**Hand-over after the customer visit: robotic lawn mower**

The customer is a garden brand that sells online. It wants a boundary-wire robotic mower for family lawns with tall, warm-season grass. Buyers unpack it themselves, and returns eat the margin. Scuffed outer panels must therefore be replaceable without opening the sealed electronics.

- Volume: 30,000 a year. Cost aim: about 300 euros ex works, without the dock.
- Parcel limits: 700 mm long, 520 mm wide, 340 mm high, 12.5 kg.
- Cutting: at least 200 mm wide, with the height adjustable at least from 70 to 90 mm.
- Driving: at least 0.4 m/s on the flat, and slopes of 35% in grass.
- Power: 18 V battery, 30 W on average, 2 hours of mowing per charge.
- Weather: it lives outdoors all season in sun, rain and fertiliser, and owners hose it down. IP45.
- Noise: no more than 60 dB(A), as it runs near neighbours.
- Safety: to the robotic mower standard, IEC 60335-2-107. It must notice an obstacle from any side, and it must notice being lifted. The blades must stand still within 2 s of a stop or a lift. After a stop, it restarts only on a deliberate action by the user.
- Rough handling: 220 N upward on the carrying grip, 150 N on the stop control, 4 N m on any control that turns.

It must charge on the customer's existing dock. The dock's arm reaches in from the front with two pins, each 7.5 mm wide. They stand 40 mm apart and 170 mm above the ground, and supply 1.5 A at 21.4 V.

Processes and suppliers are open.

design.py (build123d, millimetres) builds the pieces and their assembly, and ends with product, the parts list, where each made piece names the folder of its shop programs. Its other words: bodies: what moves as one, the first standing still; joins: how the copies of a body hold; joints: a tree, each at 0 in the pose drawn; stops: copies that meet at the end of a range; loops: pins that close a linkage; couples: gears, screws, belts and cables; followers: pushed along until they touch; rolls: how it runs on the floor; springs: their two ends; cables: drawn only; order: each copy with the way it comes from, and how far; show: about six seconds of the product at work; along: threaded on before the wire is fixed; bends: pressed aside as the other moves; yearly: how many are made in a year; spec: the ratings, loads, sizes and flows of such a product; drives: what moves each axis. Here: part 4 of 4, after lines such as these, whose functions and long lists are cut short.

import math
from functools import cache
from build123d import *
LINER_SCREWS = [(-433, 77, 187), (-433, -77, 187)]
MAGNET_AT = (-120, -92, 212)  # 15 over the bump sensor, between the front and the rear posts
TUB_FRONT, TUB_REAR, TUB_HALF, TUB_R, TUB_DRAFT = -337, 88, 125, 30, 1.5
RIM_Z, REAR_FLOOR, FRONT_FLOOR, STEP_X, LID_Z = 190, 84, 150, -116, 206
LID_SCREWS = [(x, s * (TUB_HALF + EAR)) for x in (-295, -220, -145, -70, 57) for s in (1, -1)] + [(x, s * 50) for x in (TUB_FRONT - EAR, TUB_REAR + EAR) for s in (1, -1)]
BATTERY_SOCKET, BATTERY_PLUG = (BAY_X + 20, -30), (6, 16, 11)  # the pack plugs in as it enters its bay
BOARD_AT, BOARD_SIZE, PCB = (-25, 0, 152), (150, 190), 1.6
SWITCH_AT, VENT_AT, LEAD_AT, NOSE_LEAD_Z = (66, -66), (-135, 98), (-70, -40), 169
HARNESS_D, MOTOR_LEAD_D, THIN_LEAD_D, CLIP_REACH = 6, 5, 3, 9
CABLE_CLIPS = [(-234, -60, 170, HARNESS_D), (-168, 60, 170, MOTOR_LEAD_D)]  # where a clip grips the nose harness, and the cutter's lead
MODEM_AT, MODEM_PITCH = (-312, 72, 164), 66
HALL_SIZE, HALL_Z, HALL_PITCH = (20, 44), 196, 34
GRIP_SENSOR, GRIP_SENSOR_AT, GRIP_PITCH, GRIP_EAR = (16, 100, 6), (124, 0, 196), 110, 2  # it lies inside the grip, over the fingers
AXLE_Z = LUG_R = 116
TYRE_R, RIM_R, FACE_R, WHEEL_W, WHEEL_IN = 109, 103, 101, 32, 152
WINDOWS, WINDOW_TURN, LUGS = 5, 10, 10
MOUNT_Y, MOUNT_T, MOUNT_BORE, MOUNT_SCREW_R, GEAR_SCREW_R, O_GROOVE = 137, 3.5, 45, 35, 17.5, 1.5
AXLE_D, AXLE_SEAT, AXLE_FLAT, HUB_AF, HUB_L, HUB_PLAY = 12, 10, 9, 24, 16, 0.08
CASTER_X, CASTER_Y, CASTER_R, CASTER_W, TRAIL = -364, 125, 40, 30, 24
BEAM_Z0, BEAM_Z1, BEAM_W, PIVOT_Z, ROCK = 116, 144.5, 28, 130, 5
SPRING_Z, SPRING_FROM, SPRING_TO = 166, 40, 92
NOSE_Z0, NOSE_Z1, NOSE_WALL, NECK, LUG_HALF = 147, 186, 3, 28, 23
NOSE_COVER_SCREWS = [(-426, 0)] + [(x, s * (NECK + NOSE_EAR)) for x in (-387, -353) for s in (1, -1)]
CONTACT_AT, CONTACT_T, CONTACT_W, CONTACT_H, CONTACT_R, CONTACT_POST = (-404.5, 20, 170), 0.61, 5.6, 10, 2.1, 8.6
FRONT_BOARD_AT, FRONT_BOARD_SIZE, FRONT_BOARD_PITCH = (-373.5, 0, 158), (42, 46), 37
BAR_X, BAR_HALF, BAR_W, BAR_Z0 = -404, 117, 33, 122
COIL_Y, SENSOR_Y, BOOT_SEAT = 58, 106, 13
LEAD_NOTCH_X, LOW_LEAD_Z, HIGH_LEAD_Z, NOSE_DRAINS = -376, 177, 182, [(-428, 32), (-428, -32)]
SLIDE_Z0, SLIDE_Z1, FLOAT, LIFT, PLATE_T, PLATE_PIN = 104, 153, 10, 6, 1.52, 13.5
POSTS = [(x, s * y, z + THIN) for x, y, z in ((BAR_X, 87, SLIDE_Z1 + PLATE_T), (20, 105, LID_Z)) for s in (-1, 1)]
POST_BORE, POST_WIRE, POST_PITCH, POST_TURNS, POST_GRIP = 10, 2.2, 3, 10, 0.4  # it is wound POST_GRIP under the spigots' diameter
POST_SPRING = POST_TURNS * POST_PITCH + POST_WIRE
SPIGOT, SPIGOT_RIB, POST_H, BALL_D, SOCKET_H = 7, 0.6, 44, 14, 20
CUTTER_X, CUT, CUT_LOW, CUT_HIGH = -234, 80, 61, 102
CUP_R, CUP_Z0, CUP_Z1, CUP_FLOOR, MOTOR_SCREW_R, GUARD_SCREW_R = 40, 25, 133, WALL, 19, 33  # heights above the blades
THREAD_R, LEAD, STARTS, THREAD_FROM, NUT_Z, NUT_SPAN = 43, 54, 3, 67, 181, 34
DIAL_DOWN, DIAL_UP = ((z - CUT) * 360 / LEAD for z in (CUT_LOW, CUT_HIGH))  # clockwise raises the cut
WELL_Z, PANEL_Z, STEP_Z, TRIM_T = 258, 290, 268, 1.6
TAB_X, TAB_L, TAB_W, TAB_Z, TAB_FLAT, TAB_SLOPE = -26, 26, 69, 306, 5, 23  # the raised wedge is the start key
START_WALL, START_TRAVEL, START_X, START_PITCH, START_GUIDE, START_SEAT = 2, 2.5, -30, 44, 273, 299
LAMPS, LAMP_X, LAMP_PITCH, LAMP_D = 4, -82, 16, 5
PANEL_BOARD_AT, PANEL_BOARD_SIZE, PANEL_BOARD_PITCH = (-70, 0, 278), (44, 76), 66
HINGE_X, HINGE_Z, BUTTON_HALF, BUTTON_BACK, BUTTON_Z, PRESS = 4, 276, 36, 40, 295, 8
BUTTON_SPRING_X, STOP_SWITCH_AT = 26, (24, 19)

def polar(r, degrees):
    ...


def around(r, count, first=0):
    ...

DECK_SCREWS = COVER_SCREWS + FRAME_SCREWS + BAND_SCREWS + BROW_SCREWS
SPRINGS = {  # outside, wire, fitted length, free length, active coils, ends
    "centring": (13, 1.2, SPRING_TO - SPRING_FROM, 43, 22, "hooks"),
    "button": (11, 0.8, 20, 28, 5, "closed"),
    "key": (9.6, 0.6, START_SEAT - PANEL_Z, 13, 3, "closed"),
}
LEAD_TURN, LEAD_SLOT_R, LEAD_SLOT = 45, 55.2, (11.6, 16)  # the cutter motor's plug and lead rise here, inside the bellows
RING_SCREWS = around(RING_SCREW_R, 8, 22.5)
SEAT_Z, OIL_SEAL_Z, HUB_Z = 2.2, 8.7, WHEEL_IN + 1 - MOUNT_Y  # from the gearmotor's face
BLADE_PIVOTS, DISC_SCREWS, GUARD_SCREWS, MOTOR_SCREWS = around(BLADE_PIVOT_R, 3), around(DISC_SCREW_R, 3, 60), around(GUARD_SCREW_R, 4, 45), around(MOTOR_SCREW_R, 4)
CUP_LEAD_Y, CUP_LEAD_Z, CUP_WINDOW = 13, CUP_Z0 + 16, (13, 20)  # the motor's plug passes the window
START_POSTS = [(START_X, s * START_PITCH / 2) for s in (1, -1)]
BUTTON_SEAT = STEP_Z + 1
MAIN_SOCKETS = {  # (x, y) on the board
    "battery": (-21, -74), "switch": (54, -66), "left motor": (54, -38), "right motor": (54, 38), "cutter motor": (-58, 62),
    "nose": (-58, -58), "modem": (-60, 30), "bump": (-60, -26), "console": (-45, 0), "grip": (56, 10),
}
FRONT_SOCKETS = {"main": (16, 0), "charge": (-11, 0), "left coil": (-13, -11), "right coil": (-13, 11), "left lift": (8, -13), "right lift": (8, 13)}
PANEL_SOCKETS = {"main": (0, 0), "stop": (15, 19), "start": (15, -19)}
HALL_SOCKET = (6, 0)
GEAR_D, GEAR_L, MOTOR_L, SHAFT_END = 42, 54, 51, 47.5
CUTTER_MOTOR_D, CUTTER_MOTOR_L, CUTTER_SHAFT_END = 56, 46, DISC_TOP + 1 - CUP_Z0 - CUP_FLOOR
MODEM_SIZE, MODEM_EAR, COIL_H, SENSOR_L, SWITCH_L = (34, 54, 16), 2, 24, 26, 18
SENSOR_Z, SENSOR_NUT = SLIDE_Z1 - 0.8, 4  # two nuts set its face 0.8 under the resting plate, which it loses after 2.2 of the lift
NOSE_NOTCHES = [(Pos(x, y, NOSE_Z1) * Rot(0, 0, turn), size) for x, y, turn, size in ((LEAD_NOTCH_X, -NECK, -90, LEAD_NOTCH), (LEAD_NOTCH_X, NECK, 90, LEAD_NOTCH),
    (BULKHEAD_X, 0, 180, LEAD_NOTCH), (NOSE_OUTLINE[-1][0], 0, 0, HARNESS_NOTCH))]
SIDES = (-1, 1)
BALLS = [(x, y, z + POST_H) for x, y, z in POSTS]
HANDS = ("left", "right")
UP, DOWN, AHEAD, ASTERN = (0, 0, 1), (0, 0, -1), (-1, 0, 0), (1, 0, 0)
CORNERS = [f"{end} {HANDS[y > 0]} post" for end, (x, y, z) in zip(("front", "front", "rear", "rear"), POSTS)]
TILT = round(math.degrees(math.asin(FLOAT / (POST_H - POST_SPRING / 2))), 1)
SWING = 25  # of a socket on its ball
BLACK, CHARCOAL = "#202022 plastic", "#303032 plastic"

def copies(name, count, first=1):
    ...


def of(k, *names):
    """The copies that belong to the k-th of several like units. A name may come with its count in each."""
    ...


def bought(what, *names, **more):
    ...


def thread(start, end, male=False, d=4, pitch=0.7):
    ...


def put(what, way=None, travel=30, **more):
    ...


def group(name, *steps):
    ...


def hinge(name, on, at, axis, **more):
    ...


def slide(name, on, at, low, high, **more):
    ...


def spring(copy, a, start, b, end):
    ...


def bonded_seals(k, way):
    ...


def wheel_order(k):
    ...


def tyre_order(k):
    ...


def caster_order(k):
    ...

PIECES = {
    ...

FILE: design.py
    **bought("bearing spacer 8 x 11 x 16", "Caster spacer", material="steel", finish="zinc steel", grams=5),
    **bought("plain bush 12 x 14 x 12, acetal filled with PTFE", "Guide bush", material="acetal (POM)", finish="white plastic", grams=0.7),
    **bought("P-clip for a 6 mm cable", "Harness clip", material="PA6", finish=BLACK, grams=0.5),
    **bought("P-clip for a 5 mm cable", "Lead clip", material="PA6", finish=BLACK, grams=0.5),
    **bought("floating snap-in blade socket, 3 poles, 15 A, with its lead", "Battery socket", material="PA6", finish=BLACK, grams=4),
    **bought("bearing spacer 8 x 11 x 14.5", "Swivel spacer", material="steel", finish="zinc steel", grams=5),
    **bought("headed and knurled compression limiter for M4, 6 x 3.2", "Cup limiter", "Disc limiter", material="steel", finish="zinc steel", grams=0.7),
    **bought("brushless gear motor 42 mm, 18 V 25 W, 100:1, with Hall sensors", "Gearmotor", material="steel", finish="zinc steel", grams=610,
             threads=[thread((*spot, 0), (*spot, -9)) for spot in around(GEAR_SCREW_R, 4)]),
    **bought("brushless gear motor 42 mm, 18 V 25 W, 100:1, with Hall sensors", "Gearmotor shaft", material="steel", finish="steel", grams=43,
             threads=[thread((0, 0, HUB_Z + HUB_L), (0, 0, SHAFT_END), True, 8, 1.25)]),
    **bought("brushless motor 56 mm, 18 V 50 W, 2500 rpm, with Hall sensors", "Cutter motor", material="steel", finish="zinc steel", grams=400,
             threads=[thread((*spot, 0), (*spot, 8)) for spot in MOTOR_SCREWS]),
    **bought("brushless motor 56 mm, 18 V 50 W, 2500 rpm, with Hall sensors", "Cutter shaft", material="steel", finish="steel", grams=20,
             threads=[thread((0, 0, CUTTER_SHAFT_END), (0, 0, CUTTER_SHAFT_END + 10))]),
    **bought("lithium-ion battery pack 18 V 4 Ah, 5S2P 18650, with protection board, thermistor and 3-pole blade plug", "Battery", material="steel",
        finish="blue plastic", grams=500),
    **bought("cellular modem and satellite receiver with antennas, 5 V 2 W", "Modem", material="ABS", finish=BLACK, grams=45),
    **bought("potted pickup coil 22 mH on a ferrite core", "Pickup coil", material="copper", finish=BLACK, grams=12),
    **bought("inductive proximity sensor M8x1, range 3 mm, 5 V, PNP, normally open, IP67", "Lift sensor", material="brass", finish="nickel", grams=8,
             threads=[thread((0, 0, 0), (0, 0, SENSOR_L - 3), True, 8, 1)]),
    **bought("potted capacitive hand sensor 100 x 16 x 6, range 10 mm, 5 V, PNP, normally closed, IP67", "Grip sensor", material="ABS", finish=BLACK, grams=15),
    **bought("thin nut M8x1", "Sensor nut", material="brass", finish="nickel", grams=3, threads=[thread((0, 0, 0), (0, 0, SENSOR_NUT), False, 8, 1)]),
    **bought("sealed snap-in plunger switch 12 mm, normally closed, IP67, 30 V 1 A", "Stop switch", material="PA6", finish=BLACK, grams=5),
    **bought("sealed snap-in plunger switch 12 mm, normally closed, IP67, 30 V 1 A", "Stop switch plunger", material="PA6", finish=BLACK, grams=1),
    **bought("sealed snap-in plunger switch 12 mm, normally open, IP67, 30 V 1 A", "Start switch", material="PA6", finish=BLACK, grams=5),
    **bought("sealed snap-in plunger switch 12 mm, normally open, IP67, 30 V 1 A", "Start switch plunger", material="PA6", finish=BLACK, grams=1),
}

BODIES = {
    "chassis": ["Tub-1"],
    "shell": ["Skirt-1", "Cover-1", "Top frame-1", "Trim band-1", "Brow plate-1", "Slot liner-1", "Magnet-1",
        *of(0, ("Socket", 4), ("Socket screw", 4), ("Shell screw", len(DECK_SCREWS + LINER_SCREWS)))],
    "dial": ["Height sleeve-1", "Dial-1"],
    "cutter lift": ["Motor cup-1", "Cutter motor-1", "Cutter seal-1", "Cutter guard-1", *of(0, ("Cup limiter", 4), ("Cutter motor screw", 4), ("Guard screw", 4)),
        *of(2, ("Bonded seal ring", 4), ("Bonded seal lip", 4))],
    "cutter": ["Cutter shaft-1", "Cutter hub-1", "Hub lock washer-1", "Hub screw-1", "Cutting disc-1",
        *of(0, ("Disc limiter", 3), ("Disc screw", 3), ("Blade insert", 3), ("Blade screw", 3))],
    **{f"blade {k + 1}": of(k, "Blade") for k in range(3)},
    "beam": ["Caster beam-1", *copies("Swivel bearing outer ring", 4)],
    "stop button": ["Stop button-1"],
    "stop switch": ["Stop switch plunger-1"],
    "start key": ["Start key-1", *of(0, ("Key washer", 2), ("Key screw", 2))],
    "start switch": ["Start switch plunger-1"],
}
JOINTS = [
    hinge("dial", "chassis", (CUTTER_X, 0, WELL_Z), DOWN, range=[DIAL_DOWN, DIAL_UP], holds_by=["Detent-1", "Height sleeve-1"]),
    slide("cutter lift", "chassis", (CUTTER_X, 0, FRONT_FLOOR), CUT_LOW - CUT, CUT_HIGH - CUT),
    hinge("cutter", "cutter lift", (CUTTER_X, 0, CUT + CUP_Z0), UP),
    *[hinge(f"blade {k + 1}", "cutter", (CUTTER_X + x, y, CUT), UP) for k, (x, y) in enumerate(BLADE_PIVOTS)],
    hinge("beam", "chassis", (CASTER_X, 0, PIVOT_Z), ASTERN, range=[-ROCK, ROCK], lifted=True),
    hinge("stop button", "chassis", (HINGE_X, 0, HINGE_Z), (0, 1, 0), range=[0, PRESS]),
    slide("stop switch", "chassis", (*STOP_SWITCH_AT, STEP_Z), -3.5, 0),
    slide("start key", "chassis", (TAB_X, 0, PANEL_Z), -START_TRAVEL, 0),
    slide("start switch", "chassis", (TAB_X, 0, PANEL_Z), -3.5, 0),
]
JOINS = [
    ["Vent-1", "Lid-1", "snap"], ["Grommet-1", "Lid-1", "snap"], ["Grommet-2", "Tub-1", "snap"], ["Battery socket-1", "Tub-1", "snap"], ["Main switch-1", "Tub-1", "snap"],
    ["Battery pad-1", "Battery-1", "glue"], ["Overlay-1", "Console-1", "glue"], ["Magnet-1", "Skirt-1", "glue"],
    ["Cutter seal-1", "Motor cup-1", "press"], ["Spindle seal-1", "Lid-1", "press"], ["Dial-1", "Height sleeve-1", "snap"],
    ["Grip grommet-1", "Tub-1", "snap"], ["Console trim-1", "Console-1", "glue"], ["Start switch-1", "Console-1", "snap"],
    *[[sleeve, piece, "press"] for piece, name, count in (("Motor cup-1", "Cup limiter", 4), ("Cutting disc-1", "Disc limiter", 3)) for sleeve in copies(name, count)],
    *[[pipe, "Overlay-1", "glue"] for pipe in copies("Light pipe", LAMPS)],
    *[[insert, "Cutting disc-1", "press"] for insert in copies("Blade insert", 3)],  # set in hot, so that the plastic closes round their knurls
    ["Beam clip-1", "Beam pin-1", "clamp"], ["Button clip-1", "Button pin-1", "clamp"], ["Stop switch-1", "Console-1", "snap"],
    *[[ring_, "Caster beam-1", "press"] for ring_ in copies("Swivel bearing outer ring", 4)],
    *[[bush, "Cross-member-1", "press"] for bush in copies("Guide bush", 4)],
]
STOPS = [
    *[{"joint": "dial", "at": at, "between": ["Height sleeve-1", "Lid-1"]} for at in (DIAL_DOWN, DIAL_UP)],
    *[{"joint": "beam", "at": side * ROCK, "between": ["Caster beam-1", "Nose housing-1"]} for side in SIDES],
    *[{"joint": joint, "at": side * TILT, "between": ["Skirt-1", "Console-1"]} for joint in (f"{CORNERS[2]} spring", CORNERS[2]) for side in SIDES],
    *[{"joint": "stop button", "at": at, "between": ["Stop button-1", "Console-1"]} for at in (0, PRESS)],
    {"joint": "start key", "at": 0, "between": ["Key washer-1", "Console-1"]}, {"joint": "start key", "at": -START_TRAVEL, "between": ["Start key-1", "Console trim-1"]},
]
SPRUNG = [
    spring("Button spring-1", "chassis", (BUTTON_SPRING_X, 0, BUTTON_SEAT), "stop button", (BUTTON_SPRING_X, 0, BUTTON_SEAT + SPRINGS["button"][2])),
    *[spring(f"Key spring-{k + 1}", "chassis", (*spot, PANEL_Z), "start key", (*spot, START_SEAT)) for k, spot in enumerate(START_POSTS)],
    spring("Cutter bellows-1", "chassis", (CUTTER_X, 0, FRONT_FLOOR), "cutter lift", (CUTTER_X, 0, CUT + CUP_Z0)),  # a boot that only follows the cup
]
for k, (hand, side) in enumerate(zip(HANDS, SIDES)):
    post = POSTS[k]
    BODIES |= {
        f"{hand} wheel": of(k, "Gearmotor shaft", "Axle bearing inner ring", "Wheel hub", "Wheel", "Tyre", "Wheel face", ("Wheel face screw", WINDOWS), "Wheel washer",
            "Wheel nut", "Hub cap"),
        f"{hand} swivel": of(k, "Caster stem", ("Swivel bearing inner ring", 2), ("Caster bearing inner ring", 2), "Swivel clip", "Caster clip", "Swivel collar",
            "Caster collar", "Swivel spacer", "Caster spacer"),
        f"{hand} caster": of(k, "Caster wheel", ("Caster bearing outer ring", 2)),
        f"{hand} lift": of(k, "Lift plunger", "Lift plate", "Post foot", "Post foot screw"),
    }
    JOINTS += [
        hinge(f"{hand} wheel", "chassis", (0, side * WHEEL_IN, AXLE_Z), (0, -1, 0)),
        hinge(f"{hand} swivel", "beam", (CASTER_X, side * CASTER_Y, BEAM_Z0), UP),
        hinge(f"{hand} caster", f"{hand} swivel", (CASTER_X + TRAIL, side * CASTER_Y, CASTER_R), (0, -1, 0)),
        slide(f"{hand} lift", "chassis", post, 0, LIFT, holds_by="hand"),  # let go, the shell's weight brings it back
    ]
    JOINS += [
        [*of(k, "Tyre", "Wheel"), "overmould"], [*of(k, "Hub cap", "Wheel face"), "snap"], [*of(k, "Axle seal", "Motor mount"), "press"],
        [*of(k, "Axle bearing outer ring", "Motor mount"), "press"], [*of(k, "Axle bearing inner ring",
            "Gearmotor shaft"), "glue"],  # retaining compound, so that no press loads the gearbox
        *[[clip_, *of(k, "Caster stem"), "clamp"] for clip_ in of(k, "Swivel clip", "Caster clip", "Swivel collar", "Caster collar")],
        *[[ring_, *of(k, "Caster wheel"), "press"] for ring_ in of(k, ("Caster bearing outer ring", 2))],
        [*of(k, "Coil boot"), "Cross-member-1", "snap"], [*of(k, "Pickup coil", "Coil boot"), "press"],
    ]
    STOPS += [{"joint": f"{hand} lift", "at": at, "between": [*of(k, name), "Cross-member-1"]} for at, name in ((0, "Lift plate"), (LIFT, "Lift plunger"))]
    SPRUNG += [spring(*of(k, "Centring spring"), "chassis", (CASTER_X, side * SPRING_FROM, SPRING_Z), "beam", (CASTER_X, side * SPRING_TO, SPRING_Z))]
for k, (corner, foot, (x, y, z)) in enumerate(zip(CORNERS, ("left lift", "right lift", "chassis", "chassis"), POSTS)):
    coil, middle = f"Post spring-{k + 1}", (x, y, z + POST_SPRING / 2)
    BODIES |= {f"{corner} spring": [coil], corner: of(k, "Ball head")}
    JOINTS += [hinge(name, on, middle, axis, range=[-TILT, TILT], flexes=coil, after={"left lift": 0}) for name, on,
        axis in ((f"{corner} spring", foot, (0, 1, 0)), (corner, f"{corner} spring", ASTERN))]
    SPRUNG += [spring(coil, foot, (x, y, z), corner, (x, y, z + POST_SPRING))]
JOINTS += [{**hinge("shell", CORNERS[2], BALLS[2], UP, range=dict.fromkeys(("tilt", "lean", "turn"), [-SWING, SWING])), "type": "ball"}]
LOOPS = [{"between": [CORNERS[k], "shell"], "at": BALLS[k], "axis": UP, "type": "ball"} for k in (0, 1, 3)]

ORDER = [
    put("Tub-1"), put("Battery socket-1", DOWN, 65), put("Grommet-2", AHEAD), put("Grip grommet-1", ASTERN), put("Switch gasket-1", DOWN), put("Main switch-1", DOWN),
    group("cup", put("Motor cup-1"), put("Cutter seal-1", DOWN), put(copies("Cup limiter", 4), DOWN), put(["Cutter motor-1", "Cutter shaft-1"], UP, 130), *bonded_seals(2, DOWN),
        put(copies("Cutter motor screw", 4), DOWN)),
    put("@cup", DOWN, 70),  # from below, so that the motor's lead stays under the guide
    put("Height sleeve-1", UP, 45, lead=LEAD, at=(CUTTER_X, 0, NUT_Z)), put("Detent-1", UP), put(copies("Detent screw", 2), UP),
    *wheel_order(0), *wheel_order(1),
    group("beam", put("Caster beam-1"), *caster_order(0), *caster_order(1)),
    *[group(f"{hand} sensor", put(of(k, "Lift sensor")), put(of(k, "Sensor nut"), UP)) for k, hand in enumerate(HANDS)],
    group("bar", put("Cross-member-1"), put(copies("Guide bush", 2), DOWN), put(copies("Guide bush", 2, 3), UP), put(copies("Coil boot", 2), UP), put(copies("Pickup coil", 2), UP), put("@left sensor", DOWN, 40), put("@right sensor", DOWN, 40),
        put(copies("Sensor nut", 2, 3), UP), put(copies("Lift plunger", 2), DOWN, 60), put(copies("Lift plate", 2), UP), put(copies("Post foot", 2), UP),
        put(copies("Post foot screw", 2), UP)),
    group("nose cover", put("Nose cover-1"), put("Nose gasket-1", DOWN)),
    group("nose", put("Nose housing-1"), put("@beam", DOWN, 60), put("Beam pin-1", ASTERN, 45), put("Beam clip-1", AHEAD), put("@bar", DOWN, 60),
        put(copies("Cross-member screw", 2), UP, 55), put(copies("Charging contact", 2), UP),
          put("Front board-1", UP, 35), put(copies("Front board screw", 2), UP, 40), put(copies("Lead grommet", 3), UP), put("Harness grommet-1", UP),
              put("@nose cover", UP), put(copies("Nose cover screw", len(NOSE_COVER_SCREWS)), UP),
          put(copies("Centring spring", 2), UP)),  # each is stretched, and hooked into an eye at either end
    put("@nose", AHEAD, 60), put(copies("Nose screw", 4), DOWN),
    put("Cutter bellows-1", DOWN, 55), put("Clamp ring-1", DOWN, 70), put(copies("Clamp ring screw", len(RING_SCREWS)), DOWN),
    put("Cutter guard-1", DOWN), put(copies("Guard screw", 4), DOWN),
    put("Main board-1", UP, 50), put(copies("Main board screw", 6), UP, 50), put("Modem-1", UP, 40), put(copies("Modem screw", 2), UP, 40),
    put(["Harness clip-1", "Lead clip-1"], UP), put(copies("Clip screw", 2), UP, 40),
    group("console", put("Console-1"), put(copies("Light pipe", LAMPS), UP), put("Overlay-1", UP), put("Console trim-1", UP),
        put(["Start switch-1", "Start switch plunger-1"], UP), put(copies("Key spring", 2), UP), put("Start key-1", UP, 35), put(copies("Key washer", 2), DOWN, 90),
        put(copies("Key screw", 2), DOWN, 100),
        put("Panel board-1", DOWN, 90), put(copies("Panel board screw", 2), DOWN, 90),
          put(["Stop switch-1", "Stop switch plunger-1"], UP), put("Button spring-1", UP), put("Stop button-1", UP), put("Button pin-1", (0, -1, 0), 90),
              put("Button clip-1", (0, 1, 0))),
    group("lid", put("Lid-1"), put("Vent seal-1", UP), put("Vent-1", UP), put("Grommet-1", UP), put("Spindle seal-1", UP), put("Bump board-1", DOWN),
        put(copies("Bump board screw", 2), DOWN),
          put("@console", UP, 60), put(copies("Console screw", 4), UP, 90), put(copies("Post foot", 2, 3), UP), put(copies("Post foot screw", 2, 3), UP)),
    group("tail", put("Tail-1"), put("Grip sensor-1", AHEAD, 45), put(copies("Grip sensor screw", 2), AHEAD, 50)), put("@tail", ASTERN), put(copies("Tail screw", 4), ASTERN, 50),
    put("Lid seal-1", UP), put("@lid", UP, 110), put(copies("Lid screw", len(LID_SCREWS)), UP), put("Dial-1", UP, 40),
    group("hatch", put("Battery hatch-1"), put("Hatch gasket-1", UP)),
    group("pack", put("Battery-1"), put("Battery pad-1", UP)), put("@pack", DOWN, 55), put("@hatch", DOWN), put(copies("Hatch screw", 4), DOWN),
    *tyre_order(0), *tyre_order(1),
    put("Cutter hub-1", DOWN), put("Hub lock washer-1", DOWN), put("Hub screw-1", DOWN),
    group("disc", put("Cutting disc-1"), put(copies("Disc limiter", 3), DOWN), put(copies("Blade insert", 3), DOWN), put(copies("Blade", 3), DOWN), put(copies("Blade screw", 3), DOWN)),
    put("@disc", DOWN), put(copies("Disc screw", 3), DOWN),
    *[put(of(k, name), UP, 2 * SPIGOT, lead=POST_PITCH, at=post) for k, post in enumerate(POSTS) for name in ("Post spring", "Ball head")],
    group("shell", put("Skirt-1"), put("Magnet-1", UP), put(copies("Socket", 4), DOWN, 60), put(copies("Socket screw", 4), UP, 50), put("Slot liner-1", ASTERN),
        put("Cover-1", UP, 100),
          put("Top frame-1", UP, 40), put("Trim band-1", UP, 50), put("Brow plate-1", UP), put(copies("Shell screw", len(DECK_SCREWS + LINER_SCREWS)), DOWN, 50)),
    put("@shell", UP, 270),
]

PLUG_Z, ARCH = BOARD_AT[2] + PCB + 8, 3 * HARNESS_D  # the top of a socket on the main board, and the radius of a lead over it


def cable(d, *way, finish="black rubber"):
    """A way of (point, direction), on the chassis unless a body comes first."""
    return {"d": d, "finish": finish, "through": [list(step) if len(step) == 3 else ["chassis", *step] for step in way]}


def into(socket, heading):
    """The last bend of a lead, down into its socket on the main board."""
    x, y = (a + b for a, b in zip(BOARD_AT, MAIN_SOCKETS[socket]))
    return ((x - heading[0] * ARCH, y - heading[1] * ARCH, PLUG_Z + ARCH), heading), ((x, y, PLUG_Z), DOWN)


def gripped(k):
    x, y, z, _ = CABLE_CLIPS[k]
    return ((x - 5, y, z), ASTERN), ((x + 5, y, z), ASTERN)


def front_socket(name, aside=0.0):
    return FRONT_BOARD_AT[0] + FRONT_SOCKETS[name][0], FRONT_SOCKETS[name][1] + aside, FRONT_BOARD_AT[2] + PCB + 6


def panel_socket(name):
    return PANEL_BOARD_AT[0] + PANEL_SOCKETS[name][0], PANEL_SOCKETS[name][1], PANEL_BOARD_AT[2] - 6


def round_cup(body, degrees, z, r=50, rise=0.05):
    """A point of the cutter lead's way, clockwise round the cup's axis."""
    x, y = polar(r, degrees)
    return body, (CUTTER_X + x, y, z), (y / r, -x / r, rise)


def through(k, z):
    """The way in through a grommet of the nose."""
    outside, inside = ((NOSE_NOTCHES[k][0] * Pos(x, 0, z - NOSE_Z1)).position for x in (2, -NOSE_WALL - 2))
    return [(tuple(point), tuple((inside - outside).normalized())) for point in (outside, inside)]


# Supply rails
#   PACK   18 V from the battery, 2 A while mowing, 5.6 A at rated load, 11 A for a moment; 10 A fuse on the main board, then the main switch
#   DRIVE  18 V, 5.6 A: PACK through the relay, whose coil runs through a 0.5 A fuse, the stop switch and the controller's own transistor. The controller reads DRIVE
#          to prove the contact open, then fills the capacitors through 220 ohm before it closes. A diode and a suppressor pass what pushed wheels generate to the battery
#   LOGIC  18 to 21 V, 0.5 A: PACK or DOCK, each through a diode, so that the dock wakes a mower whose pack has cut off
#   5V     1.5 A from LOGIC by the step-down converter: Hall sensors, lift and grip sensors, front board, and the modem through a switch that opens when the pack runs low
#   3V3    0.3 A from its regulator: controller, tilt sensor, bump board, panel board
#   DOCK   1.5 A from the charging contacts through a 2 A fuse, the nose harness, a diode and a switch that the controller opens when the pack is full, hot or frozen
#          The dock, which isn't drawn, holds the current and the 21.4 V
# Loads and inputs
#   left and right gearmotor (1.4 A, 3 A peak) and cutter motor (2.8 A, 5 A peak): a three-phase bridge with a shunt each on DRIVE; one 8-core lead each, with the Hall sensors
#   stop switch: its lead to the panel board, then the console lead. It cuts all three drives twice over, without the controller: it opens the relay, and it blocks
#          every upper switch. The controller, which stays on, shorts the windings through the lower switches (the disc stands in 1.2 s)
#   start switch: its lead to the panel board's port expander. After a stop, a lift or power-on the controller keeps the relay open until this key is pressed
#   pickup coils and lift sensors: their own leads to the front board, then the nose harness. Grip sensor: its lead to the main board
#          Lift and grip sensors give 5 V only while all is well, into dividers that pull down: a cut lead or a dead sensor stops the blades
#   bump board: a lead to the main board. Its three-axis sensor reads the side and size of a bump from the field's slant (0.7 mT a mm), and from its strength a lift of
#          either end of the shell, which stretches the posts' springs (1.5 mT for the rear)
#   modem: a lead to the main board
# Each lead comes finished, with its keyed plug; every hole on its way passes the plug. The plugs aren't drawn
LEAD_UP = CUTTER_X + polar(LEAD_SLOT_R, LEAD_TURN)[0], polar(LEAD_SLOT_R, LEAD_TURN)[1]
MOTOR_TOP, MOTOR_BACK = CUT + CUP_Z0 + CUP_FLOOR + CUTTER_MOTOR_L, MOUNT_Y - GEAR_L - MOTOR_L
CABLES = [
    cable(HARNESS_D, ((BATTERY_SOCKET[0], BATTERY_SOCKET[1] - BATTERY_PLUG[1] / 2 - 2, 137), (0, -1, 0)), ((BATTERY_SOCKET[0], -90, 139), (0, -1, 0)),
        ((BATTERY_SOCKET[0], -110, 159), UP), *into("battery", (0, 1, 0)), finish="red rubber"),
    cable(4, ((*SWITCH_AT, REAR_FLOOR + 16), UP), ((*SWITCH_AT, PLUG_Z), UP), *into("switch", AHEAD), finish="red rubber"),
    cable(MOTOR_LEAD_D, ("cutter lift", (CUTTER_X - 1, -2, MOTOR_TOP), UP), ("cutter lift", (CUTTER_X + 6, 14, MOTOR_TOP + 17), (0.4, 0.9, 0)),
        round_cup("cutter lift", 64, MOTOR_TOP, 32, -9), round_cup("cutter lift", 42, CUT + 58, 32, -1),
        ("cutter lift", (CUTTER_X + 35, CUP_LEAD_Y + 1, CUT + CUP_LEAD_Z + 4), (0.7, -0.45, -0.55)), round_cup("cutter lift", -8, 116), round_cup("cutter lift", -60, 117),
        round_cup("cutter lift", -120, 120), round_cup("cutter lift", 180, 124), round_cup("chassis", 110, 131), round_cup("chassis", 66, 133, 52), ((*LEAD_UP, FRONT_FLOOR), UP),
        ((*LEAD_UP, 155), UP), ((-188, 52, 170), (0.55, 0.83, 0)), *gripped(1), *into("cutter motor", ASTERN)),
    cable(HARNESS_D, ((*front_socket("main")[:2], NOSE_LEAD_Z), ASTERN), ((-320, 0, NOSE_LEAD_Z), ASTERN), ((-297, -12, 170), (0.6, -0.8, 0)),
        ((-280, -36, 171), (0.6, -0.8, 0)), *gripped(0), *into("nose", ASTERN)),
    cable(4, ((MODEM_AT[0] + MODEM_SIZE[0] / 2, MODEM_AT[1], 172), ASTERN), ((-210, 78, 178), ASTERN), ((-145, 53, 186), (0.8, -0.6, 0)), *into("modem", ASTERN)),
    cable(4, ((MAGNET_AT[0] + HALL_SOCKET[0], MAGNET_AT[1], HALL_Z - PCB - 6), DOWN), ((-130, MAGNET_AT[1], 172), AHEAD), ((-165, -66, 184), (0, 1, 0)),
        ((-135, -26, 180), ASTERN), *into("bump", ASTERN), finish="grey rubber"),
    cable(HARNESS_D, (panel_socket("main"), DOWN), ((LEAD_AT[0], LEAD_AT[1] / 2, 241), (0, -0.8, -0.6)), ((*LEAD_AT, LID_Z + 4), DOWN), ((*LEAD_AT, LID_Z - 6), DOWN),
        ((LEAD_AT[0] + ARCH, LEAD_AT[1], 182), ASTERN),
          ((0, LEAD_AT[1], 182), ASTERN), ((20, LEAD_AT[1] / 2, 182), (0, 1, 0)), ((0, 0, 181), AHEAD), *into("console", AHEAD),
              finish="grey rubber"),  # its loop lets the lid lift off
    cable(THIN_LEAD_D, ((*STOP_SWITCH_AT, STEP_Z - SWITCH_L), DOWN), ((12, 19, 238), AHEAD), ((-40, 19, 240), AHEAD), ((-55, 19, 255), UP), (panel_socket("stop"), UP),
        finish="red rubber"),
    cable(THIN_LEAD_D, ((TAB_X, 0, PANEL_Z - SWITCH_L), DOWN), ((-40, -9, 256), (-0.85, -0.55, 0)), (panel_socket("start"), UP)),
    cable(THIN_LEAD_D, ((GRIP_SENSOR_AT[0] - GRIP_SENSOR[0] / 2, 0, GRIP_SENSOR_AT[2] + 3), AHEAD), ((104, 0, 184), DOWN), ((TUB_REAR + 4, 0, NOSE_LEAD_Z), AHEAD),
        ((TUB_REAR - 10, 0, NOSE_LEAD_Z), AHEAD), *into("grip", AHEAD)),
]
for k, (hand, s) in enumerate(zip(HANDS, SIDES)):
    CABLES += [
        cable(MOTOR_LEAD_D, ((10, s * MOTOR_BACK, AXLE_Z), (0, -s, 0)), ((27, s * 15, AXLE_Z), ASTERN), ((47, s * 15, AXLE_Z), ASTERN), ((65, s * 22, 134), (0, 0.4 * s, 1)),
            ((65, s * 38, PLUG_Z), UP), *into(f"{hand} motor", AHEAD)),  # it leaves the motor's end, and so goes in through the collar ahead of it
        cable(THIN_LEAD_D, ((BAR_X, s * COIL_Y, NOSE_Z0 - BOOT_SEAT + COIL_H), UP), ((-390, s * 56, 175), (1, -0.2 * s, 0.2)), *through(k, LOW_LEAD_Z),
            (front_socket(f"{hand} coil"), DOWN), finish="white rubber"),
        cable(THIN_LEAD_D, ((BAR_X, s * SENSOR_Y, SENSOR_Z - SENSOR_L), DOWN), ((-393.5, s * SENSOR_Y, 115.5), ASTERN), ((-383, s * SENSOR_Y, 126), UP),
            ((-383, s * SENSOR_Y, 160), UP), ((-380, s * 84, HIGH_LEAD_Z), (0, -s, 0)), *through(k, HIGH_LEAD_Z), (front_socket(f"{hand} lift"), DOWN)),
        cable(THIN_LEAD_D, ((CONTACT_AT[0], s * (CONTACT_AT[1] - 2), CONTACT_AT[2] + 8), (-0.5, -s, 0)), ((-409, s * 8, 179), (0, -s, 0)),
            *through(2, (LOW_LEAD_Z, HIGH_LEAD_Z)[k]), (front_socket("charge", s * THIN_LEAD_D / 2), DOWN), finish="red rubber" if s < 0 else "black rubber"),
    ]

product = {
    "name": "Boundary-wire robotic lawn mower",
    "yearly": 30000,
    "pieces": PIECES,
    "bodies": BODIES,
    "joins": JOINS,
    "joints": JOINTS,
    "stops": STOPS,
    "loops": LOOPS,
    "couples": [{"follows": "cutter lift", "drive": "dial", "ratio": LEAD / 360, "between": ["Motor cup-1", "Height sleeve-1"], "starts": STARTS}],
    "followers": [{"joint": "stop switch", "between": ["Stop switch plunger-1", "Stop button-1"], "toward": 1},
        {"joint": "start switch", "between": ["Start switch plunger-1", "Start key-1"], "toward": 1}],
    "bends": [["Detent-1", "Height sleeve-1"]],
    "springs": SPRUNG,
    "rolls": {"along": AHEAD, "wheels": [[f"{hand} {joint}", *of(k, name)] for joint, name in (("wheel", "Tyre"), ("caster", "Caster wheel")) for k, hand in enumerate(HANDS)]},
    # A wheel's motor takes 25 W and gives 13 W at 39 rpm. A slope of 35% asks 2.7 N m of each, and reaching full speed in a second 0.3 more.
    "drives": [
        *[{"joint": f"{hand} wheel", "by": of(k, "Gearmotor", "Gearmotor shaft"), "rated": 3.2, "peak": 6, "speed": 234} for k, hand in enumerate(HANDS)],
        {"joint": "cutter", "by": ["Cutter motor-1", "Cutter shaft-1"], "rated": 0.15, "peak": 0.3, "speed": 15000},
    ],
    "cables": CABLES,
    "order": ORDER,
    "show": [
        {"move": {"dial": DIAL_UP}, "seconds": 0.8}, {"move": {"dial": DIAL_DOWN}, "seconds": 1},
        {"move": {"start key": -START_TRAVEL}, "seconds": 0.3}, {"move": {"start key": 0}, "seconds": 0.3},
        {"move": {"roll": 400, "cutter": 1440}, "seconds": 2.5, "steady": True},
        *[{"move": {f"{CORNERS[2]} spring": bump, f"{CORNERS[3]} spring": bump, CORNERS[2]: 0, "left lift": 0}, "seconds": 0.3} for bump in (0.9 * TILT, 0)],
        {"move": {"stop button": PRESS}, "seconds": 0.4}, {"move": {"stop button": 0}, "seconds": 0.4},
    ],
    "spec": {
        "grams": 11000, "volts": 18, "watts": 30, "ip": 45, "run_hours": 2,
        "work": [{"drive": "dial", "by": "hand", "out": "cutter lift", "travel": CUT_HIGH - CUT_LOW, "newtons": 14}],
        "loads": [{"on": "Tail-1", "newtons": 220, "way": UP, "at": (135, 0, 188)}, {"joint": "stop button", "newtons": 150}, {"joint": "dial", "newton_metres": 4}],
    },
}
